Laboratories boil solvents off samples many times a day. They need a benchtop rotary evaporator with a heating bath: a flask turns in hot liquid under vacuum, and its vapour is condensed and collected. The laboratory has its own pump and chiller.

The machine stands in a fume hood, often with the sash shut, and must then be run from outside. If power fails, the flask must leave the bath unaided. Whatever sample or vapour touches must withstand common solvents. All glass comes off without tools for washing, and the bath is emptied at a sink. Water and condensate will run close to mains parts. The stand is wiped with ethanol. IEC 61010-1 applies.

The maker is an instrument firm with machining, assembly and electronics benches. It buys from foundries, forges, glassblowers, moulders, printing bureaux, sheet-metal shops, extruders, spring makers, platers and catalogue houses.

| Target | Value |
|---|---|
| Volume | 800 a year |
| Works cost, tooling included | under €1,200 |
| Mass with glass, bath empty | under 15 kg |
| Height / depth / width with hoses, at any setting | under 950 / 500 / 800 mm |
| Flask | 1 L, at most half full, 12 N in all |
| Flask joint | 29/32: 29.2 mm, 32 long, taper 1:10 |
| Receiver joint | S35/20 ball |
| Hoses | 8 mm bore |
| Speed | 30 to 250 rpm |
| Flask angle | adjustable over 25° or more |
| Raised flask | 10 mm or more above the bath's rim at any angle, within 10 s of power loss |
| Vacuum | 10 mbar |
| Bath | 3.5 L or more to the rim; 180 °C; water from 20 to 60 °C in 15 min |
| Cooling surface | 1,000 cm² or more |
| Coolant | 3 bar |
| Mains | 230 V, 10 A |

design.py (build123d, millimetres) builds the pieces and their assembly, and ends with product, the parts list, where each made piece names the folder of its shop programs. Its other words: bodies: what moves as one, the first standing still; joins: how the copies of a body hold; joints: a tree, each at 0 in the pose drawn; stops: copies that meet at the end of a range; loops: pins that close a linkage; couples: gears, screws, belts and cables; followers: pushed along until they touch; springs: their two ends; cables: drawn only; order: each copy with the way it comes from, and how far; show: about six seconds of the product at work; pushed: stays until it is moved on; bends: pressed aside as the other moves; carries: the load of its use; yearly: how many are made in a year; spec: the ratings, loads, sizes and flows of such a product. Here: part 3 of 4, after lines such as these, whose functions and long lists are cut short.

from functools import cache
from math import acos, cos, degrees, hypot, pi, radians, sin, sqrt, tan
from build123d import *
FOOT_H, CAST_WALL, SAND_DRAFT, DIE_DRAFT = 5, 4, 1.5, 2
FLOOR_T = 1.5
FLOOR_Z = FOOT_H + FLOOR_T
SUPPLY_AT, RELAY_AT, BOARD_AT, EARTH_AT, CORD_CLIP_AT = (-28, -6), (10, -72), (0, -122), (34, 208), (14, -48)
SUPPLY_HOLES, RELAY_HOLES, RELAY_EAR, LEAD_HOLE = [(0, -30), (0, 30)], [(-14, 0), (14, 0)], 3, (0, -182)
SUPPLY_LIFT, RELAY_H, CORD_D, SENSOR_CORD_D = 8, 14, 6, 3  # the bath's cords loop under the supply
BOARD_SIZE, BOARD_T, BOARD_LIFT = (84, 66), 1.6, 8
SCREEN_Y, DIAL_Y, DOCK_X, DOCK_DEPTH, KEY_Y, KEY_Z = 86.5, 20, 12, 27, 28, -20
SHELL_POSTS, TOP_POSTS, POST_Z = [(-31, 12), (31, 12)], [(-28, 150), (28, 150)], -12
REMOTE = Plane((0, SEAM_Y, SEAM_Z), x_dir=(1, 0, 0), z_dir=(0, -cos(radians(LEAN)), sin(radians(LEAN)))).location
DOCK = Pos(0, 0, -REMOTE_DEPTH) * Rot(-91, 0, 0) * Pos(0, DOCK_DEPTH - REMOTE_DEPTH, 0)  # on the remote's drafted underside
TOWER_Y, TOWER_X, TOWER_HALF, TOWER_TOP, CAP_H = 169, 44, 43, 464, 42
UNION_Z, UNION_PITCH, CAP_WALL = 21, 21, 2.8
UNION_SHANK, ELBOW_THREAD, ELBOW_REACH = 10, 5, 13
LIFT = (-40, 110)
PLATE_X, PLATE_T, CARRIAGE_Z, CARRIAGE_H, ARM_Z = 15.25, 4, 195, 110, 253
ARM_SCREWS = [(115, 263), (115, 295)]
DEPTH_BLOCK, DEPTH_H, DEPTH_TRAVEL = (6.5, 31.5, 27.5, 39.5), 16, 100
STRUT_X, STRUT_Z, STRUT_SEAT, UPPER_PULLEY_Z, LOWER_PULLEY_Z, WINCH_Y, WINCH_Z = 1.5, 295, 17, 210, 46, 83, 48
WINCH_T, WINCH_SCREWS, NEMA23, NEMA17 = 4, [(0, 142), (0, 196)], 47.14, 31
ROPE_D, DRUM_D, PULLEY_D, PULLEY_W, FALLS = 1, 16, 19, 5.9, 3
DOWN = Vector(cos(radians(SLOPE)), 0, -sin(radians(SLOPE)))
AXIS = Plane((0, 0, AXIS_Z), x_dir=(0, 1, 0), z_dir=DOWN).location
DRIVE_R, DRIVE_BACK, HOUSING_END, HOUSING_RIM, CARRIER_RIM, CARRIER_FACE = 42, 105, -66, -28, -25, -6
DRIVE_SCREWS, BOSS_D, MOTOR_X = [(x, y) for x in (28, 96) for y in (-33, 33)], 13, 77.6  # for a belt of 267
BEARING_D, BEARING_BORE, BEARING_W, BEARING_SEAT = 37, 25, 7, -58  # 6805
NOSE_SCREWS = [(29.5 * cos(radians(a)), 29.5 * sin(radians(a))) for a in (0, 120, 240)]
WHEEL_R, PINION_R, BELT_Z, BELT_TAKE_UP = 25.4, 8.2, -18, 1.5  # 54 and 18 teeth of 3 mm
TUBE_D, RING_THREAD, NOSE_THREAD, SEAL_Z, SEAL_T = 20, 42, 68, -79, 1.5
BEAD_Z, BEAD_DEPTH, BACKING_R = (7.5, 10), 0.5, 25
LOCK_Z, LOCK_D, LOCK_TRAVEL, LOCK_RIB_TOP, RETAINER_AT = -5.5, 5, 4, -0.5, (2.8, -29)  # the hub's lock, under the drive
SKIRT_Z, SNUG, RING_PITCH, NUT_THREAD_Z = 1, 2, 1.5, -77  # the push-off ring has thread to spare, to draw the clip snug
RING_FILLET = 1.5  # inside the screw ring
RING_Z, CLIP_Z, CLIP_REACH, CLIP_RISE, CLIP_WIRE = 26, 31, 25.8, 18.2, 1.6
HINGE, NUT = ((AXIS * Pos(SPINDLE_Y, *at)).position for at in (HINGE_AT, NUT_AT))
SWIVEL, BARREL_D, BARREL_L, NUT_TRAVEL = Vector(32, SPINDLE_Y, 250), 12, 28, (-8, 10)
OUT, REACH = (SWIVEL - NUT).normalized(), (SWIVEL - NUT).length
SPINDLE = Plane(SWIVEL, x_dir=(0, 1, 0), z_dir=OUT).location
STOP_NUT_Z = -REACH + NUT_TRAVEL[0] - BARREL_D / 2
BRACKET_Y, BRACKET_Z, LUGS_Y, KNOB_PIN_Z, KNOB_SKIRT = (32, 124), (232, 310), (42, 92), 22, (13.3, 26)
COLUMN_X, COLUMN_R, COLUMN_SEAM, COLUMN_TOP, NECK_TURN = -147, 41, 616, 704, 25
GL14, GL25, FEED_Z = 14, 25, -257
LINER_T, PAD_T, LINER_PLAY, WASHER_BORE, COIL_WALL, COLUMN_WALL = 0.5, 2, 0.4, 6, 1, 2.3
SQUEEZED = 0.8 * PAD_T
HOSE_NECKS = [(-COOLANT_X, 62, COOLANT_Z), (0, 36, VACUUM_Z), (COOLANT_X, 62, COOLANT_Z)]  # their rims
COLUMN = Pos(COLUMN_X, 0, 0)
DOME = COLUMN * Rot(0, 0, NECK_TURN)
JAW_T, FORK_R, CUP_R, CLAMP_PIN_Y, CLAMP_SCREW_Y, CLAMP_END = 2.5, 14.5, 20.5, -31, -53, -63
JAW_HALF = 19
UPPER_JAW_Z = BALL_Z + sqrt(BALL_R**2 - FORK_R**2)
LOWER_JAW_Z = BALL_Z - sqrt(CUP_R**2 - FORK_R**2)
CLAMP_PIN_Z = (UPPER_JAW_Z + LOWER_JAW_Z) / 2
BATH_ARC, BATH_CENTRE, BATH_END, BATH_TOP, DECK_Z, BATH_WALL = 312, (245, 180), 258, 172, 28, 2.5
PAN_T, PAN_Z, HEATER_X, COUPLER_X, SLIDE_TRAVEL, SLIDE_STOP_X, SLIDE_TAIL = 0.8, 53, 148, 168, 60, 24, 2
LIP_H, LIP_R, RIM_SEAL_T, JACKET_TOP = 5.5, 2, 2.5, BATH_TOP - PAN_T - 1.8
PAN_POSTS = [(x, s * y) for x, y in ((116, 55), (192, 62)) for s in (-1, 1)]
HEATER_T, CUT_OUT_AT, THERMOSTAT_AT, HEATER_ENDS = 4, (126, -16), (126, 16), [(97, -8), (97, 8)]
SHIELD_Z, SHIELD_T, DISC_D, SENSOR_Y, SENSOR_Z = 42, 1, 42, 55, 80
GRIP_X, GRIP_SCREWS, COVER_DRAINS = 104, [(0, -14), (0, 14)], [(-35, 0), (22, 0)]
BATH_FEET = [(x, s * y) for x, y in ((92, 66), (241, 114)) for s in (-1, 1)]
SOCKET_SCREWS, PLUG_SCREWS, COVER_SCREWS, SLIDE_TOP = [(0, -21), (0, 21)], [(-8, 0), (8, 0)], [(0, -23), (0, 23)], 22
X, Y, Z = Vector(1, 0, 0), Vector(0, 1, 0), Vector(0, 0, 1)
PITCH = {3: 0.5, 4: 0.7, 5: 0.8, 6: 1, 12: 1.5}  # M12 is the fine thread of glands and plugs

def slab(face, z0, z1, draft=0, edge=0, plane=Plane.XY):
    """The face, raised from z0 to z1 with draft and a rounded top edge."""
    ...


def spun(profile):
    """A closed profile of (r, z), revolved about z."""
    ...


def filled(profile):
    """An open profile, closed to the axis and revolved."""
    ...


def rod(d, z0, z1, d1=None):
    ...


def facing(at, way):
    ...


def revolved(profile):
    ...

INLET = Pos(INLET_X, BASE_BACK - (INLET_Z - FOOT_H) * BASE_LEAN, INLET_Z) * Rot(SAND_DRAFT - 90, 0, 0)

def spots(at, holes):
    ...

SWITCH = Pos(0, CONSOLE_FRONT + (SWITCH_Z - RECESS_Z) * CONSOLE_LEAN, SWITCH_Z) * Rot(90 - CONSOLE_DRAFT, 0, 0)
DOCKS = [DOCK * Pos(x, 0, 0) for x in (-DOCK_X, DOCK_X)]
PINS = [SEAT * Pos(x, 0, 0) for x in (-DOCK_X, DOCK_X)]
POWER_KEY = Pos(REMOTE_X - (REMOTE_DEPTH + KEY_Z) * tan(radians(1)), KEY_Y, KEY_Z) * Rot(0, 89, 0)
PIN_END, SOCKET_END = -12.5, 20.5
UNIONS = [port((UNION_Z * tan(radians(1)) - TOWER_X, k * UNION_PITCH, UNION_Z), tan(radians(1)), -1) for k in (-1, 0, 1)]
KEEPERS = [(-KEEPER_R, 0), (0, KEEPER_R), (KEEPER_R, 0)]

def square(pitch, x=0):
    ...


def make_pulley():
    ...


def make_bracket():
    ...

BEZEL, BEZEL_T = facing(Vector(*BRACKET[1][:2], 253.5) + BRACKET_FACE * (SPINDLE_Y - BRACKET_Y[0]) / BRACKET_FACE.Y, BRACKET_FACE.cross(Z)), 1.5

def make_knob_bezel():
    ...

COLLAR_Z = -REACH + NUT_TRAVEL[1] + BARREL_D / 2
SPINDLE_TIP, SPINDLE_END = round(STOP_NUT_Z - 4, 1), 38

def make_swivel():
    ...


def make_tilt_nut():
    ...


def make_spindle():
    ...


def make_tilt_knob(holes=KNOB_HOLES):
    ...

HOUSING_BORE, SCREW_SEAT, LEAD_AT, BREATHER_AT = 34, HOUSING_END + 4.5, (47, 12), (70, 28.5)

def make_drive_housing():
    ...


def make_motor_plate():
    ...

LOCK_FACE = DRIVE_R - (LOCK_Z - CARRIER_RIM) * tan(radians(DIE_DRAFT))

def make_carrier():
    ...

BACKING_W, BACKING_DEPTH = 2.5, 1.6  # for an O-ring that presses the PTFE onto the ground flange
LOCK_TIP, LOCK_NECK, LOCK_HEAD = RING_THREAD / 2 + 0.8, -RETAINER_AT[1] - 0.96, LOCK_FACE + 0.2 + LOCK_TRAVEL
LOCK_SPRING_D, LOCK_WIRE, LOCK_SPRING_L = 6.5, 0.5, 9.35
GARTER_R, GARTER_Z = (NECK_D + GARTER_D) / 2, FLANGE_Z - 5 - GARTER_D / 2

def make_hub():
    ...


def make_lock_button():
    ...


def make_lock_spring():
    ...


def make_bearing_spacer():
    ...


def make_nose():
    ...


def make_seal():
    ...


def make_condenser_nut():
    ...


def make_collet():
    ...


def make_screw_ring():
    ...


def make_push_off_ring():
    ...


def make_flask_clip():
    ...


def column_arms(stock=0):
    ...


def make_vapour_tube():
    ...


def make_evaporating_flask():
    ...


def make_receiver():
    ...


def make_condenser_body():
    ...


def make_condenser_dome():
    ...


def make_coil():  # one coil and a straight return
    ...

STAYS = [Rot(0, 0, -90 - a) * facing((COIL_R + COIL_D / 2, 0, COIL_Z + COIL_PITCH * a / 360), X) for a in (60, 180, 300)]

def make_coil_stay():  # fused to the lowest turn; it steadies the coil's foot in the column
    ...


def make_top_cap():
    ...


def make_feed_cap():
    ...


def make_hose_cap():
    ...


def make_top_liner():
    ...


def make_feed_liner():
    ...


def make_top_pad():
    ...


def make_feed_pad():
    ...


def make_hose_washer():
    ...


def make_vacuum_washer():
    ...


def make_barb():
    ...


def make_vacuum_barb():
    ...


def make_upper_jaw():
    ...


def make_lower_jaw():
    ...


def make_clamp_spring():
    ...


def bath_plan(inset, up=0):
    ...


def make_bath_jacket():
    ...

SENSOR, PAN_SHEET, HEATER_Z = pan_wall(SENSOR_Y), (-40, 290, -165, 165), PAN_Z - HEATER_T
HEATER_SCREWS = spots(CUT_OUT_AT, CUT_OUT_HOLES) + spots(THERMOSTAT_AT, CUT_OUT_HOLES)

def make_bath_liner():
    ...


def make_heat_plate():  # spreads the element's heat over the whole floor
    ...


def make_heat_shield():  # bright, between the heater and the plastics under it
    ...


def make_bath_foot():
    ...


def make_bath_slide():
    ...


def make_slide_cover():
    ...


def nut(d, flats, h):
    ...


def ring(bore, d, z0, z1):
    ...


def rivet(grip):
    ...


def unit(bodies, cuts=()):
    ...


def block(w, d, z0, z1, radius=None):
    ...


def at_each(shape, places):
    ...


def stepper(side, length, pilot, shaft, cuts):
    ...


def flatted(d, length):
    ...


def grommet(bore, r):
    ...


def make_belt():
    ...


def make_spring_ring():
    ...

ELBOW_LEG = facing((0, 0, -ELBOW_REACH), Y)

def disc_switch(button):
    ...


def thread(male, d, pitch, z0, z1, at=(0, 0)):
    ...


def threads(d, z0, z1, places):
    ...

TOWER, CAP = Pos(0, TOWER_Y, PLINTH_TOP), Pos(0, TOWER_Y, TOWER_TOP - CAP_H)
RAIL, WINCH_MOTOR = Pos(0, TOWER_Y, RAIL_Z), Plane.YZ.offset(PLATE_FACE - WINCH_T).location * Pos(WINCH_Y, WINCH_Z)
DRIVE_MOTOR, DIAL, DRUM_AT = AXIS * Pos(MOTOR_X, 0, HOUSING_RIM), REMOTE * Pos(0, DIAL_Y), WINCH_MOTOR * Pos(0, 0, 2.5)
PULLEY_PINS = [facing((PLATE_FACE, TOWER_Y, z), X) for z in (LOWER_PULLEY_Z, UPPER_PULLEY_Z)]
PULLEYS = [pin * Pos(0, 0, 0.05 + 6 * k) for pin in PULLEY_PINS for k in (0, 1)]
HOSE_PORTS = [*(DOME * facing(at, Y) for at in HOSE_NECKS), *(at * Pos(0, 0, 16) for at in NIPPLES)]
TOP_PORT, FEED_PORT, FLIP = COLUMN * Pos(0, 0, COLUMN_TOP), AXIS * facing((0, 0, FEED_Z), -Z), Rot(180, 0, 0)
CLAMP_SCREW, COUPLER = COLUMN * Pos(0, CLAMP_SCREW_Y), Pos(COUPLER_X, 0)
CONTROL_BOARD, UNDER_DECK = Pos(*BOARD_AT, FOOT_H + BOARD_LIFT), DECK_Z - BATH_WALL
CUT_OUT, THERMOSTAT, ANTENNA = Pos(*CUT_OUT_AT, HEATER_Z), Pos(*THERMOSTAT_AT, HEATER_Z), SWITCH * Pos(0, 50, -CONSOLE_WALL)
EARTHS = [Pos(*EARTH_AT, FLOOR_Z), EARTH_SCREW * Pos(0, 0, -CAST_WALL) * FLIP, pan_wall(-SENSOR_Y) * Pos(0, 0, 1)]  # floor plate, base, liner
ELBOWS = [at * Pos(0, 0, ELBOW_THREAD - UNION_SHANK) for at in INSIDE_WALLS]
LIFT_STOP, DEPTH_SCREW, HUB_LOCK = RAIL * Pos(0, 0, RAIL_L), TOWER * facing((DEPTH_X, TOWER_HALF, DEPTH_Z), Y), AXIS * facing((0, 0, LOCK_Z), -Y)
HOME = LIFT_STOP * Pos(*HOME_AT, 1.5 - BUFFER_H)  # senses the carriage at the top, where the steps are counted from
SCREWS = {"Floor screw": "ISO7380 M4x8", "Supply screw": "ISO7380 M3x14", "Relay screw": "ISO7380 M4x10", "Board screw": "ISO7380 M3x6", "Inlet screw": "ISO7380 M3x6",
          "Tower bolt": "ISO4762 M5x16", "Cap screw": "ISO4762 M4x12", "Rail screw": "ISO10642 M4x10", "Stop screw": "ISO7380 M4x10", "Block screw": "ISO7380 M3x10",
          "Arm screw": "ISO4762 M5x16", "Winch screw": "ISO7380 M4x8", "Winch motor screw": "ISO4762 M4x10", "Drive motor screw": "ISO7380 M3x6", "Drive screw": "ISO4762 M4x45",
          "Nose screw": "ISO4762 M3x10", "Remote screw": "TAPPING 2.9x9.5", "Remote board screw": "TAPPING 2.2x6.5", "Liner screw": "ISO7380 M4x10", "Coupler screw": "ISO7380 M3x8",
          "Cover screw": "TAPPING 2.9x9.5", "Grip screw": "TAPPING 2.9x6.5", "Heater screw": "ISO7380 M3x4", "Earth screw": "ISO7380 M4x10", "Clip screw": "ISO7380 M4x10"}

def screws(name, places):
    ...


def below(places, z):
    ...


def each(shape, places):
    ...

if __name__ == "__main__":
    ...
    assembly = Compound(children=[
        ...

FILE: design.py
        *each(nut(5, 8, 4.7), [pin * Pos(0, 0, -PLATE_T) * FLIP for pin in PULLEY_PINS]),  # Pulley nut
        *each(make_pulley(), PULLEYS),  # Pulley
        *each(rod(3, 0, 16), [facing((PLATE_X, TOWER_Y + y, at + s * z), X) for at, s in ((LOWER_PULLEY_Z, -1), (UPPER_PULLEY_Z, 1)) for y, z in KEEPERS]),  # Keeper pin
        make_bracket(),  # Bracket-1
        BEZEL * make_knob_bezel(),  # Knob bezel-1
        *screws("Arm screw", [facing((PLATE_X, y, z), -X) for y, z in ARM_SCREWS]),  # Arm screw
        facing((HINGE.X, BRACKET_Y[0], HINGE.Z), Y) * rod(6, 0, 70),  # Hinge pin-1
        Plane(SWIVEL, x_dir=OUT, z_dir=Y) * make_swivel(),  # Swivel-1
        Plane(NUT, x_dir=OUT, z_dir=Y) * make_tilt_nut(),  # Tilt nut-1
        SPINDLE * make_spindle(),  # Spindle-1
        SPINDLE * Pos(0, 0, STOP_NUT_Z) * FLIP * nut(6, 10, 3),  # Stop nut-1
        SPINDLE * make_tilt_knob(),  # Tilt knob-1
        SPINDLE * facing((-5, 0, KNOB_PIN_Z), X) * rod(2, 0, 10),  # Knob pin-1
        AXIS * make_carrier(),  # Carrier-1
        HUB_LOCK * make_lock_button(),  # Lock button-1
        HUB_LOCK * Pos(0, 0, LOCK_HEAD - LOCK_SPRING_L) * make_lock_spring(),  # Lock spring-1
        AXIS * facing((*RETAINER_AT, LOCK_RIB_TOP), -Z) * rod(2, 0, 10),  # Retaining pin-1
        AXIS * make_motor_plate(),  # Motor plate-1
        AXIS * make_drive_housing(),  # Drive housing-1
        AXIS * Pos(*LEAD_AT, HOUSING_END) * grommet(2.8, 4),  # Grommet-1
        AXIS * Pos(*BREATHER_AT, HOUSING_END) * FLIP * filled([(6, -4), (6, 0), (7.5, 0), (7.5, 3), (6.5, 3), (6.5, 15), (8, 15), (8, 20, 1.5), (0, 20)]),  # Breather-1
        *screws("Drive screw", [AXIS * at for at in below(DRIVE_SCREWS, SCREW_SEAT)]),  # Drive screw
        DRIVE_MOTOR * stepper(42.3, 32, 22, 5, at_each(rod(3, -4.5, 0), square(NEMA17))),  # Drive motor-1
        DRIVE_MOTOR * flatted(5, 20),  # Drive shaft-1
        *screws("Drive motor screw", [AXIS * Pos(x, y, CARRIER_RIM) for x, y in square(NEMA17, MOTOR_X)]),  # Drive motor screw
        DRIVE_MOTOR * unit([filled([(8.5, 4), (8.5, 9), (10.5, 9), (10.5, 9.8), (PINION_R, 9.8), (PINION_R, 16.2), (10.5, 16.2), (10.5, 17)])], [rod(5, 0, 20), facing((0, 0, 6.5), X) * rod(3, 0, 9)]),  # Motor pulley-1
        AXIS * unit([filled([(20, -24), (20, -18.5), (WHEEL_R, -18.5), (WHEEL_R, -11)])], [rod(28, -25, 0), facing((0, 0, -21.3), X) * rod(3, 0, 21)]),  # Hub pulley-1
        AXIS * make_belt(),  # Belt-1
        AXIS * make_hub(),  # Hub-1
        *each(ring(BEARING_BORE, 28.8, 0, BEARING_W), [AXIS * Pos(0, 0, z) for z in (BEARING_SEAT, HOUSING_RIM - BEARING_W)]),  # Inner ring
        *each(ring(28.9, BEARING_D, 0, BEARING_W), [AXIS * Pos(0, 0, z) for z in (BEARING_SEAT, HOUSING_RIM - BEARING_W)]),  # Outer ring
        AXIS * Pos(0, 0, BEARING_SEAT + BEARING_W) * make_bearing_spacer(),  # Bearing spacer-1
        AXIS * Pos(0, 0, BEARING_SEAT - 1.25) * unit([ring(23.9, 28.6, 0, 1.2)], [Pos(13, 0) * block(8, 3, 0, 2)]),  # Circlip-1
        AXIS * make_nose(),  # Nose-1
        *screws("Nose screw", [AXIS * Pos(x, y, HOUSING_END + CAST_WALL) for x, y in NOSE_SCREWS]),  # Nose screw
        AXIS * Pos(0, 0, SEAL_Z + BACKING_DEPTH / 2) * Torus(BACKING_R, 1),  # Backing ring-1
        AXIS * make_seal(),  # Seal-1
        AXIS * Pos(0, 0, SEAL_Z + 2.2) * Torus(12.5, 1.5),  # Seal ring-1
        AXIS * make_condenser_nut(),  # Condenser nut-1
        AXIS * Pos(0, 0, GARTER_Z) * make_spring_ring(),  # Spring ring-1
        AXIS * make_collet(),  # Collet-1
        AXIS * make_screw_ring(),  # Screw ring-1
        AXIS * make_push_off_ring(),  # Push-off ring-1
        AXIS * Pos(0, 0, CLIP_Z) * make_flask_clip(),  # Flask clip-1
        AXIS * make_vapour_tube(),  # Vapour tube-1
        AXIS * make_evaporating_flask(),  # Evaporating flask-1
        COLUMN * make_condenser_body(),  # Condenser body-1
        DOME * make_condenser_dome(),  # Condenser dome-1
        DOME * make_coil(),  # Coil-1
        *each(make_coil_stay(), [DOME * at for at in STAYS]),  # Coil stay
        TOP_PORT * make_top_cap(),  # Top cap-1
        TOP_PORT * make_top_liner(),  # Top liner-1
        TOP_PORT * Pos(0, 0, LINER_T) * make_top_pad(),  # Top pad-1
        FEED_PORT * make_feed_cap(),  # Feed cap-1
        FEED_PORT * make_feed_liner(),  # Feed liner-1
        FEED_PORT * Pos(0, 0, LINER_T) * make_feed_pad(),  # Feed pad-1
        *each(make_hose_cap(), HOSE_PORTS),  # Hose cap
        *each(make_hose_washer(), [at for k, at in enumerate(HOSE_PORTS) if k % 3 != 1]),  # Hose washer
        *each(make_vacuum_washer(), HOSE_PORTS[1::3]),  # Vacuum washer
        *each(make_barb(), [at * Pos(0, 0, SQUEEZED) for k, at in enumerate(HOSE_PORTS) if k % 3 != 1]),  # Barb
        *each(make_vacuum_barb(), [at * Pos(0, 0, SQUEEZED) for at in HOSE_PORTS[1::3]]),  # Vacuum barb
        COLUMN * make_receiver(),  # Receiver-1
        COLUMN * Pos(0, 0, LOWER_JAW_Z - JAW_T) * make_lower_jaw(),  # Lower jaw-1
        COLUMN * Pos(0, 0, UPPER_JAW_Z + JAW_T) * Rot(0, 180, 0) * make_upper_jaw(),  # Upper jaw-1
        COLUMN * facing((JAW_HALF, CLAMP_PIN_Y, CLAMP_PIN_Z), X) * rivet(2 * JAW_HALF),  # Clamp rivet-1
        CLAMP_SCREW * Pos(0, 0, LOWER_JAW_Z) * revolved([(2, -0.9), (2.7, -0.9), (2.7, 0), (3.95, 0), (3.95, 2), (2, 2)]),  # Clamp nut-1
        CLAMP_SCREW * Pos(0, 0, LOWER_JAW_Z + 2) * make_clamp_spring(),  # Clamp spring-1
        CLAMP_SCREW * Pos(0, 0, UPPER_JAW_Z - 30) * filled([(8, -3.5, 0.5), (8, 0, 0.5), (2, 0), (2, 29.5), (1.5, 30)]),  # Clamp screw-1
        make_bath_slide(),  # Bath slide-1
        Pos(0, 0, FLOOR_Z) * make_slide_cover(),  # Slide cover-1
        COUPLER * Pos(0, 0, FLOOR_Z) * rod(10.9, -FLOOR_Z, 0, 13),  # Slide pad-1
        *screws("Cover screw", [COUPLER * at for at in below(COVER_SCREWS, FLOOR_Z)]),  # Cover screw
        *screws("Grip screw", below(spots((GRIP_X, 0), GRIP_SCREWS), FLOOR_Z)),  # Grip screw
        COUPLER * Pos(0, 0, SLIDE_TOP - 0.575) * Torus(11.25, 0.75),  # Plug ring-1
        COUPLER * unit([filled([(13, SLIDE_TOP), (13, 38, 2), (0, 38)])], at_each(rod(3, SLIDE_TOP, SLIDE_TOP + 7), PLUG_SCREWS)),  # Coupler plug-1
        COUPLER * unit([rod(50, DECK_Z, DECK_Z + 7), rod(34, DECK_Z, 42)], [rod(26.4, DECK_Z, 38), *at_each(rod(3, DECK_Z, DECK_Z + 7), SOCKET_SCREWS)]),  # Coupler socket-1
        *screws("Coupler screw", [COUPLER * at for at in below(PLUG_SCREWS, SLIDE_TOP - 2.5) + below(SOCKET_SCREWS, UNDER_DECK)]),  # Coupler screw
        make_bath_foot(),  # Bath foot-1
        *at_each(rod(11.8, -FOOT_H, 0, 14), [(x, y, FOOT_H) for x, y in BATH_FEET]),  # Bath pad
        make_bath_jacket(),  # Bath jacket-1
        slab(bath_plan(0.1, 1) - bath_plan(BATH_WALL, 1), JACKET_TOP, JACKET_TOP + RIM_SEAL_T),  # Rim seal-1
        make_bath_liner(),  # Bath liner-1
        *at_each(unit([rod(8, 0, PAN_Z - SHIELD_Z - SHIELD_T)], [rod(4, 0, 8)]), [(x, y, SHIELD_Z + SHIELD_T) for x, y in PAN_POSTS]),  # Liner post
        *at_each(unit([rod(10, 0, SHIELD_Z - DECK_Z), rod(4, 0, 21)], [rod(4, 0, 9)]), [(x, y, DECK_Z) for x, y in PAN_POSTS]),  # Insulating post
        make_heat_shield(),  # Heat shield-1
        COUPLER * rod(DISC_D - 0.2, SHIELD_Z, HEATER_Z),  # Insulating disc-1
        *screws("Liner screw", below(PAN_POSTS, UNDER_DECK)),  # Liner screw
        make_heat_plate(),  # Heat plate-1
        unit([Pos(HEATER_X, 0, HEATER_Z) * spun([(48, 0), (48, -5, 3), (56, -5, 3), (56, 0)]), *at_each(rod(5, HEATER_Z - 11, HEATER_Z - 2), HEATER_ENDS)]),  # Heater-1
        CUT_OUT * disc_switch(3),  # Cut-out-1
        THERMOSTAT * disc_switch(0),  # Thermostat-1
        SENSOR * filled([(0, -20), (3, -20, 2), (3, 0), (5, 0), (5, 1.5), (3, 1.5), (3, 8)]),  # Bath sensor-1
        *screws("Heater screw", below(HEATER_SCREWS, HEATER_Z - 1)),  # Heater screw
        EARTHS[2] * filled([(3.5, -1), (3.5, 0), (2, 0), (2, 9)]),  # Liner stud-1
    ])


# Product

GREY, BLACK, RED, GLASS = "#aab8c2", "#1e1e20", "#b0142d", "borosilicate glass 3.3"
A356, AL, PROFILE, STAINLESS, STEEL, ACETAL, BRASS = "aluminium A356", "aluminium 6061-T6", "aluminium 6063-T6", "stainless steel 304", "mild steel S235", "acetal (POM)", "brass C360"
MADE = [
    (A356, f"{BLACK} paint", "Base"), (A356, f"{GREY} paint", "Drive housing, Carrier"), (PROFILE, f"{GREY} paint", "Tower duct, Tower cover, Bracket"),
    (PROFILE, "aluminium", "Rail"), (AL, "aluminium", "Drum, Hub, Bearing spacer, Nose, Dial cap, Depth stop"), ("aluminium 5052-H32", f"{GREY} paint", "Motor plate"),
    ("aluminium 5052-H32", "aluminium", "Heat shield"), ("copper", "copper", "Heat plate"),
    ("galvanised steel DX51D", "zinc steel", "Floor plate"), (STEEL, "zinc steel", "Carriage, Winch plate, Lift stop"),
    (STAINLESS, "stainless steel", "Bath liner, Upper jaw, Lower jaw, Clamp spring, Lock spring, Vacuum barb"), ("stainless steel 303", "stainless steel", "Spindle, Lock button"),
    ("stainless spring steel 301", "stainless steel", "Flask clip"), (BRASS, "brass", "Swivel, Tilt nut, Dock pin, Dock socket, Plus pin, Plus socket"),
    ("PC-ABS V0", f"{GREY} plastic", "Console, Remote shell, Remote back, Knob bezel"), ("PC-ABS V0", f"{BLACK} plastic", "Remote top, Tower cap, Dial, Slide cover"),
    ("PBT-GF30 V0", f"{GREY} plastic", "Bath jacket"), ("PBT-GF30 V0", f"{BLACK} plastic", "Bath foot, Bath slide"),
    ("PBT-GF30", f"{BLACK} plastic", "Tilt knob, Condenser nut, Screw ring, Push-off ring"), ("PBT-GF30", f"{RED} plastic", "Top cap, Feed cap, Hose cap"),
    (ACETAL, "white plastic", "Slide block, Pulley, Collet"), ("PVDF", "white plastic", "Barb"), ("PTFE", "white plastic", "Seal, Top liner, Feed liner"),
    ("silicone", "white rubber", "Top pad, Feed pad"), ("rubber FKM", "black rubber", "Hose washer"), ("rubber FFKM", "black rubber", "Vacuum washer"),
    (GLASS, "clear", "Vapour tube, Evaporating flask, Receiver, Condenser body, Condenser dome, Coil, Coil stay"), ("FR4", "green plastic", "Control board, Remote board")]
pieces = {name: {"folder": name.lower().replace(" ", "_").replace("-", "_"), "material": material, "finish": finish} for material, finish, names in MADE for name in names.split(", ")}
for name, listed in {
    "Hub": [thread(True, RING_THREAD, RING_PITCH, 19, -1.5)], "Screw ring": [thread(False, RING_THREAD, RING_PITCH, SKIRT_Z, 20.5 - RING_FILLET), thread(True, RING_THREAD, RING_PITCH, 40, RING_Z - SNUG)],
    "Push-off ring": [thread(False, RING_THREAD, RING_PITCH, RING_Z, 44)], "Nose": [thread(True, NOSE_THREAD, 2, -84, -70)], "Condenser nut": [thread(False, NOSE_THREAD, 2, NUT_THREAD_Z, -86)],
    "Top cap": [thread(False, GL25, 3.5, -15.4, 0)], "Feed cap": [thread(False, GL14, 2.5, -12.4, 0)], "Hose cap": [thread(False, GL14, 2.5, -10.9, 0)],
    "Condenser body": [{**thread(True, GL14, 2.5, 0, 0), "from": at + way * -FEED_Z, "to": at + way * (-FEED_Z - 14)} for at, way, *_ in column_arms()[-1:]],
    "Condenser dome": [thread(True, GL25, 3.5, COLUMN_TOP, COLUMN_TOP - 17), *({**thread(True, GL14, 2.5, 0, 0), "from": [x, y, z], "to": [x, y - 13, z]} for x, y, z in HOSE_NECKS)],
    "Spindle": [thread(True, 6, 1, SPINDLE_TIP, COLLAR_Z - 2)], "Tilt nut": [{**thread(False, 6, 1, 0, 0), "from": [6, 0, 0], "to": [-6, 0, 0]}],
    **dict.fromkeys(("Dock pin", "Plus pin"), [thread(True, 6, 1, PIN_END, -5)]), **dict.fromkeys(("Dock socket", "Plus socket"), [thread(True, 10, 1, SOCKET_END, 2.4)]),
}.items():
    pieces[name]["threads"] = listed
for name in ("Seal", "Flask clip", "Collet"):  # the collet is 2 thick, and springs by its slits
    pieces[name]["flexible"] = True


def bought(name, material, finish, grams, listed=None, **more):
    return {"bought": name, "material": material, "finish": finish, "grams": grams, **({"threads": listed} if listed else {}), **more}


def two_parts(fixed, moving, name, material, finishes, grams, listed=(None, None)):
    return {n: bought(name, material, f, g, t) for n, f, g, t in zip((fixed, moving), finishes, grams, listed)}


DARK, SHINY = f"{BLACK} plastic", "stainless steel"
pieces |= {name: {"bought": size} for name, size in (SCREWS | {
    "Standoff": "STANDOFF M3x8", "Earth stud": "STUD M4x12", "Earth nut": "ISO4032 M4", "Relay nut": "ISO4032 M4", "Console insert": "INSERT M4x6", "Tie rod": "ROD M4x110", "Tie nut": "ISO4032 M4",
    "Pin washer": "ISO7089 M6", "Pin nut": "ISO4032 M6", "Socket nut": "ISO4035 M10x1", "Union nut": "ISO4035 M8x1 A2", "Stud nut": "ISO4032 M6", "Rod nut": "ISO4032 M5", "Pulley nut": "ISO4032 M5", "Set screw": "ISO4026 M3x6",
    "Hinge pin": "ISO2338 6x70", "Stop nut": "ISO4035 M6", "Inner ring": "BEARING 6805", "Outer ring": "BEARING 6805",
    "Clamp rivet": "RIVET 3x38", "Clamp nut": "CLINCH M4", "Seal ring": "ORING 22x3", "Backing ring": "ORING 48x2", "Plug ring": "ORING 21x1.5",
    "Clip nut": "ISO4032 M4", "Sensor nut": "ISO4035 M8x1", "Buffer": "FOOT 8x3"}).items()}
pieces |= {
    "Foot": bought("rubber bumper 14 x 5 with stud M4 x 8", "rubber", "black rubber", 2, [thread(True, 4, 0.7, 0, 8)]),
    "Bath pad": bought("self-adhesive nylon glide 14 x 5", "PA6", DARK, 0.8),
    "Slide pad": bought("self-adhesive nylon glide 13 x 6.5", "PA6", DARK, 0.8),
    "Power supply": bought("enclosed power supply 230 V to 24 V 60 W", "plastic", DARK, 200, threads(3, 0, 6, SUPPLY_HOLES)),
    "Heater relay": bought("compact solid state relay 230 V 20 A, with insulated push-on terminals", "plastic", DARK, 25),
    "Supply spacer": bought("spacer sleeve 3.2 x 6 x 8", "brass", "brass", 1.4),
    "Cord clamp": bought("twin cable clamp for cords of 6 and 3", "PA6", DARK, 1.5),
    "Power key": bought("sealed membrane key, snap-in for a hole of 7", "plastic", DARK, 1),
    "Home sensor": bought("inductive proximity sensor M8x1 x 30, 24 V, range 2.5, open collector", "stainless steel", SHINY, 10, [thread(True, 8, 1, 0, 30)]),
    "Depth washer": bought("wide washer DIN9021 M5", "stainless steel", SHINY, 1.5),
    "Depth screw": bought("knurled thumb screw DIN464 M5x16", "stainless steel", SHINY, 17, [thread(True, 5, 0.8, 0, -16)]),
    "Keeper pin": bought("spring pin ISO8752 3x16", "spring steel", "blackened steel", 0.6),
    "Retaining pin": bought("spring pin ISO8752 2x10", "spring steel", "blackened steel", 0.2),
    "Earth terminal": bought("ring terminal M4 for the earth wire", "copper", "tin", 0.4),
    "Mains inlet": bought("mains inlet C14 250 V 10 A with fuse T10A", "plastic", DARK, 25),
    "Base nipple": bought("bulkhead union M8x1 to GL14", "PVDF", DARK, 6, [thread(True, 8, 1, 0, -CAST_WALL - UNION_SHANK), thread(True, GL14, 2.5, 16, 3)]),
    "Vacuum nipple": bought("stainless bulkhead union M8x1 to GL14", "stainless steel", SHINY, 21, [thread(True, 8, 1, 0, -CAST_WALL - UNION_SHANK), thread(True, GL14, 2.5, 16, 3)]),
    "Hose union": bought("bulkhead union M8x1 to barb 8", "PVDF", DARK, 5, [thread(True, 8, 1, 0, -CAP_WALL - UNION_SHANK)]),
    "Vacuum union": bought("stainless bulkhead union M8x1 to barb 8", "stainless steel", SHINY, 19, [thread(True, 8, 1, 0, -CAP_WALL - UNION_SHANK)]),
    "Hose elbow": bought("elbow hose tail, barb 6, with swivel nut M8x1 and PTFE seat", "PVDF", DARK, 3, [thread(False, 8, 1, 0, -ELBOW_THREAD)]),
    "Vacuum elbow": bought("stainless elbow hose tail, barb 6, with swivel nut M8x1 and PTFE seat", "stainless steel", SHINY, 9, [thread(False, 8, 1, 0, -ELBOW_THREAD)]),
    "Hose clamp": bought("crimp sleeve 12 for hose", "stainless steel", SHINY, 2),
    "Hose ferrule": bought("crimp ferrule 9 for hose", "stainless steel", SHINY, 2),
    "Display": bought("touch display 4.3 inch 3.3 V 0.5 W", "glass", "#8fb0c4 plastic", 55),
    "Cell": bought("lithium polymer cell 3.7 V 2500 mAh with protection and thermistor", "plastic", "aluminium", 48),
    "Pulley pin": bought("shoulder screw ISO7379 6x12 M5", "steel", "blackened steel", 6, [thread(True, 5, 0.8, 0, -9.5)]),
    "Motor pulley": bought("timing pulley 3M 18 teeth bore 5", "aluminium", "aluminium", 7, [{**thread(False, 3, 0.5, 0, 0), "from": [8.5, 0, 6.5], "to": [2.5, 0, 6.5]}]),
    "Hub pulley": bought("timing pulley 3M 54 teeth bore 28", "aluminium", "aluminium", 38, [{**thread(False, 3, 0.5, 0, 0), "from": [20, 0, -21.3], "to": [14, 0, -21.3]}]),
    "Grommet": bought("rubber grommet for a hole of 8", "rubber", "black rubber", 0.4),
    "Breather": bought("breather plug M12x1.5", "PA6", "#d5dde0 plastic", 4, [thread(True, 12, PITCH[12], -4, 0)]),

    "Base grommet": bought("rubber grommet for a hole of 20", "rubber", "black rubber", 1),
    "Lock washer": bought("serrated lock washer DIN6798 M4", "stainless steel", SHINY, 0.2),
    "Antenna": bought("adhesive antenna 2.4 GHz with U.FL lead", "plastic", DARK, 1),
    "Knob pin": bought("spring pin ISO8752 2x10", "spring steel", "blackened steel", 0.2),
    "Belt": bought("toothed belt 267-3M-6", "rubber", "black rubber", 4),
    "Circlip": bought("circlip DIN471 25x1.2", "spring steel", "blackened steel", 2, flexible=True),
    "Spring ring": bought("garter spring clip 46 x 8, wire 0.7", "stainless steel", SHINY, 12, flexible=True),
    "Clamp screw": bought("knurled thumb screw DIN653 M4x30", "stainless steel", SHINY, 8, [thread(True, 4, 0.7, 0, 30)]),
    "Coupler plug": bought("cordless kettle connector 230 V 10 A, five poles with earth, plug", "plastic", DARK, 20, threads(3, SLIDE_TOP, SLIDE_TOP + 7, PLUG_SCREWS)),
    "Coupler socket": bought("cordless kettle connector 230 V 10 A, five poles with earth, socket", "plastic", DARK, 25, threads(3, DECK_Z, DECK_Z + 7, SOCKET_SCREWS)),
    "Liner post": bought("blind standoff M4 x 10", "stainless steel", SHINY, 3, [thread(False, 4, 0.7, 0, 8)]),
    "Insulating post": bought("ceramic standoff M4 x 14, male and female", "steatite", "white plastic", 4, [thread(False, 4, 0.7, 0, 9), thread(True, 4, 0.7, 14, 21)]),
    "Insulating disc": bought("ceramic fibre disc 42 x 7", "ceramic fibre board", "white plastic", 3),
    "Rim seal": bought("self-adhesive silicone sponge strip 2.5 x 2.5", "silicone", "black rubber", 3),
    "Liner stud": bought("weld stud M4 x 10", "stainless steel", SHINY, 1, [thread(True, 4, 0.7, 0, 9)]),
    "Heater": bought("ring heating element 112 across, 230 V 1500 W", "stainless steel", SHINY, 70),
    "Thermostat": bought("ceramic disc thermostat 250 V 10 A 230 C, self-resetting", "steel", SHINY, 8),
    "Cut-out": bought("ceramic thermal cut-out 250 V 10 A 260 C, manual reset", "steel", SHINY, 8),
    "Bath sensor": bought("immersion temperature sensor Pt1000 in a weld-in pocket 6 x 20", "stainless steel", SHINY, 5),
    **two_parts("Switch", "Rocker", "illuminated rocker switch 230 V 10 A, two poles", "plastic", (DARK, "#2fa84a plastic"), (9, 2)),
    **two_parts("Encoder", "Encoder shaft", "rotary encoder EC11 with detents and push switch", "steel", ("zinc steel",) * 2, (3, 2)),
    **two_parts("Gas spring", "Gas spring rod", "gas spring 6/15, stroke 160, 130 N, damped to 50 mm/s, with two ball joints", "steel", ("black paint", "chrome"), (105, 60),
                ([{**thread(True, 6, 1, 0, 0), "from": [25, 0, 0], "to": [15, 0, 0]}], [thread(True, 5, 0.8, -9.5, -1)])),
    **two_parts("Winch motor", "Winch shaft", "stepper motor NEMA 23 24 V 16 W 1.16 Nm, 1.5 A a phase, shaft 21 long", "steel", ("black paint", "steel"), (700, 11)),
    **two_parts("Drive motor", "Drive shaft", "stepper motor NEMA 17 24 V 8 W 0.28 Nm, 1.3 A a phase, shaft 20 long", "steel", ("black paint", "steel"), (215, 6), (threads(3, 0, -4.5, square(NEMA17)), None))}

COPIES = {"Foot": 7, "Floor screw": 4, "Standoff": 4, "Board screw": 4, "Base nipple": 2, "Remote screw": 4, "Remote board screw": 4, "Cap screw": 4, "Hose union": 2,
          "Rail screw": 3, "Slide block": 4, "Block screw": 8, "Winch motor screw": 4, "Drive screw": 4, "Drive motor screw": 4, "Nose screw": 3,
          "Bath pad": 4, "Liner post": 4, "Insulating post": 4, "Liner screw": 4, "Heater screw": 4, "Coil stay": 3} | dict.fromkeys(
    ("Supply screw", "Relay screw", "Relay nut", "Inlet screw", "Console insert", "Tie rod", "Tie nut", "Pin washer", "Pin nut", "Socket nut", "Stop screw", "Winch screw",
     "Arm screw", "Inner ring", "Outer ring", "Cover screw", "Grip screw", "Supply spacer", "Buffer", "Vacuum washer", "Vacuum barb", "Vacuum elbow"), 2)


def named(names):
    """Copies by name; a piece's name alone gives all its copies."""
    return [c for n in names.split(", ") for c in ([n] if n[-1].isdigit() or n[0] == "@" else [f"{n}-{k + 1}" for k in range(COPIES.get(n, 1))])]


def pair(names):
    return named(names)[:2]


def joint(name, kind, on, at, axis, span=None, moves=None, **more):
    return {"name": name, "type": kind, "on": on, "moves": moves or name, "at": at, "axis": axis, **({"range": span} if span else {}), **more}


def step(names, way=None, travel=40, **more):
    return {"put": named(names), **({"from": way, "travel": travel} if way else {}), **more}


def group(name, way, travel, *steps):
    return [{"group": name, "steps": [s for one in steps for s in (one if isinstance(one, list) else [one])]}, step("@" + name, way, travel) if travel else step("@" + name, path=way)]


def joined(how, first, others):
    return [[*named(first), other, how] for other in named(others)]


def cable(d, finish, *runs):
    """Straight runs of (body, point, point, ...), with rounded corners."""
    bodies, points = zip(*((body, Vector(p)) for body, *ps in runs for p in ps))
    through = []
    for k, (a, b) in enumerate(zip(points, points[1:])):
        way, bend = (b - a).normalized(), min(2.5 * d, 0.4 * (b - a).length)
        through += [[bodies[k], a + way * bend * (k > 0), way], [bodies[k + 1], b - way * bend * (k < len(points) - 2), way]]
    return {"d": d, "finish": finish, "through": through}


def on(place, *xyz):
    return (place * Pos(*xyz)).position


def way_of(place):
    return place.z_axis.direction


def tilt_at(travel):
    a, b = (NUT - HINGE).length, (SWIVEL - HINGE).length
    angle = lambda c: degrees(acos((a * a + b * b - c * c) / (2 * a * b)))
    return angle(REACH - travel) - angle(REACH)


def fitting(name, k):
    """The name of the hoses' k-th fitting; the middle one of each three is the vacuum line's."""
    vacuum = (k + 1) // 3
    return f"Vacuum {name.split()[-1].lower()}-{vacuum}" if k % 3 == 2 else f"{name}-{k - vacuum}"


def hose_port_steps(k):
    washer = named("Hose washer-1, Vacuum washer-1, Hose washer-2, Hose washer-3, Vacuum washer-2, Hose washer-4")[k - 1]
    return [step(name, way_of(HOSE_PORTS[k - 1]), 45) for name in (washer, fitting("Barb", k), f"Hose cap-{k}")]


def elbow_steps(*numbers):
    """Each hose is crimped to its elbows on the bench, and screwed on by their swivel nuts."""
    return [s for k in numbers for s in group(f"hose end {k}", [-5.5 * way_of(ELBOWS[k - 1]), -70 * Z], None,
                                             step(fitting("Hose elbow", k)), step(f"Hose ferrule-{k}", way_of(ELBOWS[k - 1] * ELBOW_LEG)))]


def earth_steps(k):
    return [step(f"{name}-{k}", way_of(EARTHS[k - 1]), 12) for name in ("Lock washer", "Earth terminal", "Earth nut")]


def rope():
    """From the drum in three falls; its eye lies round the last pulley, which stands still."""
    def wrap(body, x, y, z, d, angles):
        return [[body, Vector(x, y, z) + (d + ROPE_D) / 2 * (cos(a) * Y + sin(a) * Z), cos(a) * Z - sin(a) * Y] for a in map(radians, angles)]

    near, far = (at.position.X + PULLEY_W / 2 for at in PULLEYS[:2])
    return {"d": ROPE_D, "finish": SHINY, "through": [
        *wrap("winch", far, WINCH_Y, WINCH_Z, DRUM_D, [225]), *wrap("frame", far, WINCH_Y, WINCH_Z, DRUM_D, [268]),
        *wrap("frame", near, TOWER_Y, LOWER_PULLEY_Z, PULLEY_D, (268, 315, 360)), *wrap("carriage", near, TOWER_Y, UPPER_PULLEY_Z, PULLEY_D, range(0, 181, 45)),
        *wrap("frame", far, TOWER_Y, LOWER_PULLEY_Z, PULLEY_D, range(180, 361, 45)), *wrap("carriage", far, TOWER_Y, UPPER_PULLEY_Z, PULLEY_D, range(0, 316, 45))]}


def outer_hose(k, bulge, z):
    neck, union = HOSE_PORTS[k], CAP * UNIONS[k]
    y = union.position.Y
    return {"d": 12, "finish": "black rubber", "through": [
        *(["head", on(neck, 0, 0, at), way_of(neck)] for at in (9, 27)), ["head", (bulge, y - 30, z), (0.05, 0.4, -0.9)], ["frame", (-215, y, 440), (0.9, 0.15, -0.35)],
        *(["frame", on(union, 0, 0, at), -way_of(union)] for at in (45, 10))]}


def inner_hose(k):
    """It runs straight up the duct, from elbow to elbow."""
    high, low = (ELBOWS[n] * ELBOW_LEG for n in (k, k + 3))
    return {"d": 9, "finish": "black rubber", "through": [["frame", on(leg, 0, 0, z), s * way_of(leg)] for leg, s in ((low, 1), (high, -1)) for z in (7, 30)[::s]]}


def trunk(k):
    """The way forward under the winch and up over the supply, for mains wire k."""
    return [(26 + 2.5 * k, 186 + 2.5 * k, 9), (26 + 2.5 * k, 110, 9), *((-46 + 2.5 * k, y, z) for y, z in ((66 - 2.5 * k, 9), (48, 9), (48, OVER_SUPPLY), (30, OVER_SUPPLY)))]


def to_console(k):
    x, up = -51 + 2.4 * (k % 3), 2.4 * (k // 3)
    return (-38 + 2.5 * k, -58, OVER_SUPPLY), (-38 + 2.5 * k, -80, 42), (x, -84, 30 + up), (x, -164, 12 + up), (2.3 * k - 5.5, -185, 12), (2.3 * k - 5.5, -183, 36)


def to_tower(k):
    """The way back from the board, over the supply and under the winch, for signal wire k."""
    return [(-20 + 2.6 * k, y, z) for y, z in ((-84, OVER_SUPPLY), (44, OVER_SUPPLY), (48, 15), (112, 15))]


def mains(colour, *points, body="frame"):
    return cable(2.2, f"{colour} silicone", (body, *points))


def bath_cord(d, k, *start):
    """A sheathed cord, clamped on the floor plate and in the slide; between them its loop takes up the slide's travel."""
    (x, y), z, inside, r = CORD_CLIP_AT, FLOOR_Z + 4, FLOOR_Z + FLOOR_T + d / 2, 20.5 - 5.5 * k
    clamped = cable(d, "", ("frame", *start, (x - 15 + 6 * k, y - 8, z), (x - 15 + 6 * k, y + 5, z)))
    loop = [["frame", Vector(-28, -8, z) + r * way, way.cross(Z)] for way in (-Y, -X, Y)]
    sliding = cable(d, "", ("slide", (SLIDE_TAIL, r - 8, inside), (60, r - 8, inside), (GRIP_X - 12, 5 - 10 * k, inside), (GRIP_X + 12, 5 - 10 * k, inside),
                            (COUPLER_X, 1.5 - 4.5 * k, inside), (COUPLER_X, 1.5 - 4.5 * k, SLIDE_TOP)))
    return {"d": d, "finish": "black silicone", "through": clamped["through"] + loop + sliding["through"]}


def relay(dx, dy):
    return [(RELAY_AT[0] + dx, RELAY_AT[1] + dy, FLOOR_Z + RELAY_H + z) for z in (18, 0)]


def header(name, dx=0):
    return [on(CONTROL_BOARD, HEADERS[name][0] + dx, HEADERS[name][1], z) for z in (BOARD_T, 20)]


def side_plug(name, dy):
    x, y = REMOTE_HEADERS[name]
    out = 33 if x > 0 else -33
    return (out, y + 6 + dy, POST_Z + 2), (0.9 * out, y + dy, POST_Z + 2), (x, y + dy, POST_Z + 2), (x, y + dy, POST_Z)


def in_remote(*points):
    return "remote", *(on(REMOTE, *p) for p in points)


HEADERS = {"supply": (-24, 27), "winch": (-8, 27), "drive": (8, 27), "relay": (24, 27), "sensor": (36, 10), "dock": (36, -6), "home": (-28, -20)}
REMOTE_HEADERS = {"dock": (-18.5, 17.5), "cell": (18.5, 17.5), "key": (22, 36), "display": (22, 50)}  # side entry, facing the board's edges
SUPPLY_Y, OVER_SUPPLY, POLES = (SUPPLY_AT[1] - 44, SUPPLY_AT[1] + 44), 46.5, (("red", -1), ("black", 1))
CORD_END = (CORD_CLIP_AT[0] - 15, CORD_CLIP_AT[1] - 8, FLOOR_Z + 4)
FLOOR_EARTH, BASE_EARTH, LINER_EARTH = (on(at, 0, -12, 1.3) for at in EARTHS)
cables = [
    rope(), *(inner_hose(k) for k in range(3)), outer_hose(0, -287, 530), outer_hose(1, -272, 540), outer_hose(2, -250, 525),  # hose 1 is the vacuum's, lined with PTFE under its rubber
    mains("brown", on(INLET, 7, 0, -24), (7, 188, 24), (7, 186, 9), *trunk(0), *to_console(0), on(SWITCH, -5, -4, -18)),
    mains("brown", on(SWITCH, -5, 4, -18), *to_console(1)[::-1], (-36, 43, OVER_SUPPLY), (-36, 43, 32), (-36, SUPPLY_Y[1], 32)),
    mains("brown", on(SWITCH, -5, 4, -18), *to_console(2)[:0:-1], *relay(5, 6)),
    mains("blue", on(INLET, -7, 0, -24), (-7, 190, 24), (-7, 189, 9), *trunk(1), *to_console(3), on(SWITCH, 5, -4, -18)),
    mains("blue", on(SWITCH, 5, 4, -18), *to_console(4)[::-1], (-28, 43, OVER_SUPPLY), (-28, 43, 32), (-28, SUPPLY_Y[1], 32)),
    mains("green", on(INLET, 0, -6, -24), (0, 194, 30), (0, 194, 14), FLOOR_EARTH + (0, -2, 4), FLOOR_EARTH),
    mains("green", FLOOR_EARTH, FLOOR_EARTH + (-2, 0, 16), BASE_EARTH),
    mains("brown", *relay(-5, 6)[::-1], (-1, -58.5, 36), (-1, -58.5, 12), CORD_END),
    mains("blue", on(SWITCH, 5, 4, -18), *to_console(5)[:0:-1], (-12, -58, 12), CORD_END),
    mains("green", FLOOR_EARTH, *trunk(2), (-41, -55, OVER_SUPPLY), (-8, -55, 30), (-4, -58, 12), CORD_END),
    bath_cord(CORD_D, 0), bath_cord(SENSOR_CORD_D, 1, *header("sensor"), (36, -84, 24), (32, -62, 11), (24, -58.5, FLOOR_Z + 4)),
    cable(3, "grey plastic", ("frame", *header("home"), (-28, -140, 40), *to_tower(2), (27, 135, 15), (37.4, 166, 15), (37.4, 172, 30), (37.4, 172, 80), (38.5, 141, 110), (38.5, 141, 430),
                              on(HOME, 8, -8, 40), on(HOME, 0, 0, 40), on(HOME, 0, 0, 30))),
    *(cable(1.6, f"{colour} plastic", ("frame", (3 * s - 24, SUPPLY_Y[0], 28), (3 * s - 24, -60, 28), *header("supply", 1.3 * s)[::-1])) for colour, s in POLES),
    *(cable(2.4, f"{colour} plastic", ("frame", *header("winch", 1.3 * s), to_tower(s / 2)[0], to_tower(s / 2)[1], (-20 + 1.3 * s, WINCH_Y - 28.2, 44))) for colour, s in POLES),
    *(cable(1.6, f"{colour} plastic", ("frame", *header("relay", 1.3 * s), *relay(5 * s, -6))) for colour, s in POLES),
    *(cable(2.4, f"{colour} plastic", ("frame", *header("drive", 1.3 * s), *to_tower(4 + s / 2), (36, 150 + s, 15), (36, 160 + 1.3 * s, 30), (36, 160 + 1.3 * s, 80),
                                    *((38.5, y + 1.3 * s, z) for y, z in ((197, 110), (197, 300), (187, 300), (187, 235)))),  # a loop hangs for the lift's stroke
            ("carriage", (38.5, 148 - 1.3 * s, 235), (38.5, 148 - 1.3 * s, 300), (30, 140, 310 + 1.3 * s), (17.25, 137, 310 + 1.3 * s), (17.25, 120, 310 + 1.3 * s)),
            ("head", *(on(AXIS, x, y + 1.3 * s, z) for x, y, z in ((112, 30, -40), (110, LEAD_AT[1], -76), (*LEAD_AT, -76), (*LEAD_AT, -54), (MOTOR_X - 21.1, 12, -50))))) for colour, s in POLES),
    *(cable(1.6, f"{colour} plastic", ("frame", *header("dock", 1.3 * s), (48 + s, -134, 30), (48 + s, -164, 12), (5 + s, -180, 12), (5 + s, -178, 36), on(at, 0, 0, -26), on(at, 0, 0, PIN_END)))
      for (colour, s), at in zip(POLES, PINS)),
    *(cable(1.2, f"{colour} plastic", ("remote", on(REMOTE * at, 0, 0, SOCKET_END)), in_remote((11 * s - 3, 34, -24), (-33, 34, -20), *side_plug("dock", -s)))
      for (colour, s), at in zip(POLES, DOCKS)),
    *(cable(1.2, f"{colour} plastic", in_remote((10 + 3 * s, 78, -35), (29, 40, -28), (29, 24, -24), *side_plug("cell", s - 1))) for colour, s in POLES),
    *(cable(1, f"{colour} plastic", in_remote(tuple(on(POWER_KEY, 0, s, -8)), (28, KEY_Y + s, KEY_Z), *side_plug("key", s))) for colour, s in POLES),
    *(cable(1.2, f"{colour} plastic", in_remote((28 + s, 70, -4), (30 + s, 66, -8), *side_plug("display", 0.6 * s - 3.8))) for colour, s in POLES),
    cable(1.2, "grey plastic", ("frame", on(CONTROL_BOARD, -5, -23, BOARD_T + 3), (-5, -146, 24), (-5, -155, 24), (-4, -158, 16), (-4, -178, 16), (-4, -178, 70), on(ANTENNA, 0, 0, -0.6))),
    mains("brown", (COUPLER_X - 16, -6, 39), on(CUT_OUT, 15, 0, -9), body="bath"),
    mains("brown", on(CUT_OUT, -15, 0, -9), on(CUT_OUT, -12, 8, -12), on(THERMOSTAT, 12, -8, -12), on(THERMOSTAT, 15, 0, -9), body="bath"),
    mains("brown", on(THERMOSTAT, -15, 0, -9), (*HEATER_ENDS[1], 34), (*HEATER_ENDS[1], HEATER_Z - 11), body="bath"),
    mains("blue", (COUPLER_X - 17, 0, 37), (140, 0, 37), (132, 0, 33), (*HEATER_ENDS[0], 33), (*HEATER_ENDS[0], HEATER_Z - 11), body="bath"),
    mains("green", (COUPLER_X + 16, -6, 38), (LINER_EARTH.X + 3, LINER_EARTH.Y, 36), LINER_EARTH, body="bath"),
    *(cable(1.6, f"{colour} silicone", ("bath", (COUPLER_X + 15, 8, 38 + s), (244, SENSOR_Y + s, 36), on(SENSOR, s, 0, 13), on(SENSOR, s, 0, 8))) for colour, s in POLES)]

UP, FACE, DOCK_WAY, NECK_WAY = (AXIS * Pos(0, 1, 0)).position - AXIS.position, way_of(REMOTE), way_of(REMOTE * DOCK), way_of(HOSE_PORTS[0])
ROPE_RATIO, JAW_OPEN, CLIP_OPEN = pi * (DRUM_D + ROPE_D) / 360 / FALLS, 6, -89.9
RAISED = {"winch": LIFT[1] / ROPE_RATIO, "lift": LIFT[1]}
LOCK_TURN = -((UPPER_JAW_Z - CLAMP_PIN_Z) * (1 - 1 / cos(radians(JAW_OPEN))) + (CLAMP_PIN_Y - CLAMP_SCREW_Y + 1.5) * tan(radians(JAW_OPEN))) / PITCH[4] * 360
UNCLAMPED, UNCLIPPED = {"lock": LOCK_TURN, "jaw": JAW_OPEN}, {**RAISED, "clip": -80}
SNUG_TURN, CHUCK_TURN = -360 * SNUG / RING_PITCH, 360 * 13 / RING_PITCH


def act(name, joint_name, span, grip, at, hold, by, curve):
    return {"act": name, "joint": joint_name, "from": span[0], "to": span[1], "grip": grip, "at": at, "hold": hold, "by": by, "curve": curve,
            "source": "worked"}


BODIES = {
    "frame": "Base", "rocker": "Rocker", "dial": "Encoder shaft, Dial, Dial cap", "winch": "Winch shaft, Drum, Set screw-1",
    "remote": "Remote shell, Remote top, Remote back, Remote screw, Dock socket, Plus socket, Power key, Socket nut, Display, Cell, Remote board, Remote board screw, Encoder",
    "carriage": "Carriage, Slide block, Block screw, Gas spring, Stud nut, Pulley pin-2, Pulley nut-2, Pulley-4, Keeper pin-4, Keeper pin-5, Keeper pin-6, Bracket, Knob bezel, Arm screw, Hinge pin",
    "depth": "Depth stop, Depth washer", "depth screw": "Depth screw", "hub lock": "Lock button", "chuck": "Screw ring",
    **{f"pulley {k}": f"Pulley-{k}" for k in (1, 2, 3)},
    "swivel": "Swivel", "spindle": "Spindle, Stop nut, Tilt knob, Knob pin", "nut": "Tilt nut", "motor": "Drive shaft, Motor pulley, Set screw-3",
    "head": "Carrier, Motor plate, Drive housing, Grommet, Breather, Seal ring, Drive screw, Drive motor, Drive motor screw, Belt, Outer ring, Bearing spacer, Nose, Nose screw, Seal, "
            "Backing ring, Lock spring, Retaining pin, Spring ring, Condenser body, Condenser dome, Coil, Coil stay, Hose washer-1, Hose washer-2, Vacuum washer-1, "
            "Hose cap-1, Hose cap-2, Hose cap-3, Barb-1, Barb-2, Vacuum barb-1, Hose clamp-4, Hose clamp-5, Hose clamp-6",
    "rotor": "Hub, Hub pulley, Set screw-2, Inner ring, Circlip, Collet, Vapour tube", "ring": "Push-off ring", "clip": "Flask clip", "flask": "Evaporating flask",
    "condenser nut": "Condenser nut", "vent": "Feed cap, Feed liner, Feed pad", "top": "Top cap, Top liner, Top pad",
    "clamp": "Lower jaw, Clamp rivet, Clamp nut, Clamp spring", "jaw": "Upper jaw", "lock": "Clamp screw", "receiver": "Receiver",
    "slide": "Bath slide, Slide cover, Slide pad, Cover screw, Grip screw, Plug ring, Coupler plug, Coupler screw-1, Coupler screw-2",
    "bath": "Bath foot, Bath pad, Bath jacket, Rim seal, Bath liner, Liner post, Liner screw, Heater, Cut-out, Bath sensor, Heater screw, Coupler socket, Coupler screw-3, Coupler screw-4, "
            "Heat plate, Heat shield, Insulating post, Insulating disc, Thermostat, Liner stud, Lock washer-3, Earth terminal-3, Earth nut-3"}

product = {
    "name": "Rotary evaporator with heating bath",
    "yearly": 800,
    "pieces": pieces,
    "bodies": {body: named(names) for body, names in BODIES.items()},
    "joins": [
        *joined("press", "Floor plate", "Standoff, Earth stud"), *joined("press", "Lower jaw", "Clamp nut"),  # self-clinching: the sheet flows into their grooves
        *joined("press", "Console", "Console insert"),  # melted in by their knurls
        *joined("press", "Bracket", "Hinge pin"), *joined("press", "Spindle", "Knob pin"), *joined("press", "Hub", "Inner ring"), *joined("press", "Carrier", "Retaining pin"),
        *([plate, f"Keeper pin-{3 * n + k}", "press"] for n, plate in enumerate(named("Winch plate, Carriage")) for k in (1, 2, 3)),
        *joined("snap", "Console", "Switch"), *joined("snap", "Drive housing", "Grommet"), *joined("snap", "Base", "Base grommet"), *joined("snap", "Remote shell", "Power key"),
        *([f"{sleeve}-{k + 1}", fitting(spigot, k + 1), "crimp"]  # with the hose between; the condenser's three clamps grip only their hoses
          for sleeve, spigot, count in (("Hose clamp", "Hose union", 3), ("Hose ferrule", "Hose elbow", 6)) for k in range(count)),
        *joined("glue", "Remote top", "Display"), *joined("glue", "Remote back", "Cell"), *joined("glue", "Dial", "Encoder shaft, Dial cap"), *joined("glue", "Console", "Antenna"),
        *joined("glue", "Bath foot", "Bath pad"), *joined("glue", "Bath jacket", "Rim seal"), *joined("glue", "Slide cover", "Slide pad"), *joined("glue", "Lift stop", "Buffer"), *joined("glue", "Bracket", "Knob bezel"),
        *joined("glue", "Spindle", "Stop nut"), *([f"Set screw-{k + 1}", wheel, "glue"] for k, wheel in enumerate(named("Drum, Hub pulley, Motor pulley"))),  # threadlocker
        *joined("clamp", "Collet", "Vapour tube"),  # the screw ring wedges the slit collet onto the tube and into the hub, and both carry the torque
        *joined("solder", "Remote board", "Encoder"), *joined("weld", "Condenser dome", "Condenser body, Coil"), *joined("weld", "Coil", "Coil stay"),
        *joined("braze", "Bath liner", "Heat plate, Liner post"), *joined("braze", "Heat plate", "Heater"),  # the element's ends are sealed afterwards
        *joined("weld", "Bath liner", "Liner stud, Bath sensor")],
    "joints": [
        joint("rocker", "hinge", "frame", on(SWITCH, 0, 0, 1), X, [0, 16], holds_by=pair("Switch, Rocker")),
        joint("remote", "slide", "frame", on(REMOTE * DOCK, 0, 0, 0), DOCK_WAY, [0, 20], loose=True),
        joint("dial", "hinge", "remote", DIAL.position, FACE, holds_by=pair("Encoder, Encoder shaft")),
        joint("winch", "hinge", "frame", WINCH_MOTOR.position, X, [v / ROPE_RATIO for v in LIFT], holds_by=pair("Winch motor, Winch shaft")),  # only while current flows
        joint("lift", "slide", "frame", (0, TOWER_Y, ARM_Z), Z, LIFT, "carriage", holds_by=pair("Gas spring, Gas spring rod")),  # the spring pushes up against the rope
        *(joint(f"pulley {k + 1}", "hinge", "carriage" if k > 1 else "frame", at.position, X) for k, at in enumerate(PULLEYS[:3])),
        joint("depth", "slide", "frame", DEPTH_SCREW.position, Z, [0, DEPTH_TRAVEL], holds_by=pair("Depth stop, Tower cover"), after={**RAISED, "depth screw": 180}),
        joint("depth screw", "screw", "depth", DEPTH_SCREW.position, Y, [0, 5130], pitch=PITCH[5], comes_out=True),
        joint("tilt", "hinge", "carriage", HINGE, Y, [tilt_at(v) for v in NUT_TRAVEL[::-1]], "head", after=RAISED),
        joint("swivel", "hinge", "carriage", SWIVEL, Y),
        joint("spindle", "hinge", "swivel", SWIVEL, OUT, [-360 * v / PITCH[6] for v in NUT_TRAVEL[::-1]], after=RAISED),
        joint("nut", "slide", "swivel", NUT, OUT, NUT_TRAVEL, after=RAISED),
        joint("motor", "hinge", "head", DRIVE_MOTOR.position, DOWN),
        joint("rotor", "hinge", "head", AXIS.position, DOWN),
        joint("hub lock", "slide", "head", on(HUB_LOCK, 0, 0, LOCK_FACE), UP, [0, LOCK_TRAVEL]),
        joint("chuck", "screw", "rotor", AXIS.position, DOWN, [0, CHUCK_TURN], pitch=RING_PITCH, after={**UNCLIPPED, "hub lock": LOCK_TRAVEL}),
        joint("ring", "screw", "chuck", AXIS.position, DOWN, [SNUG_TURN, 3420], pitch=RING_PITCH, comes_out=True, after=UNCLIPPED),
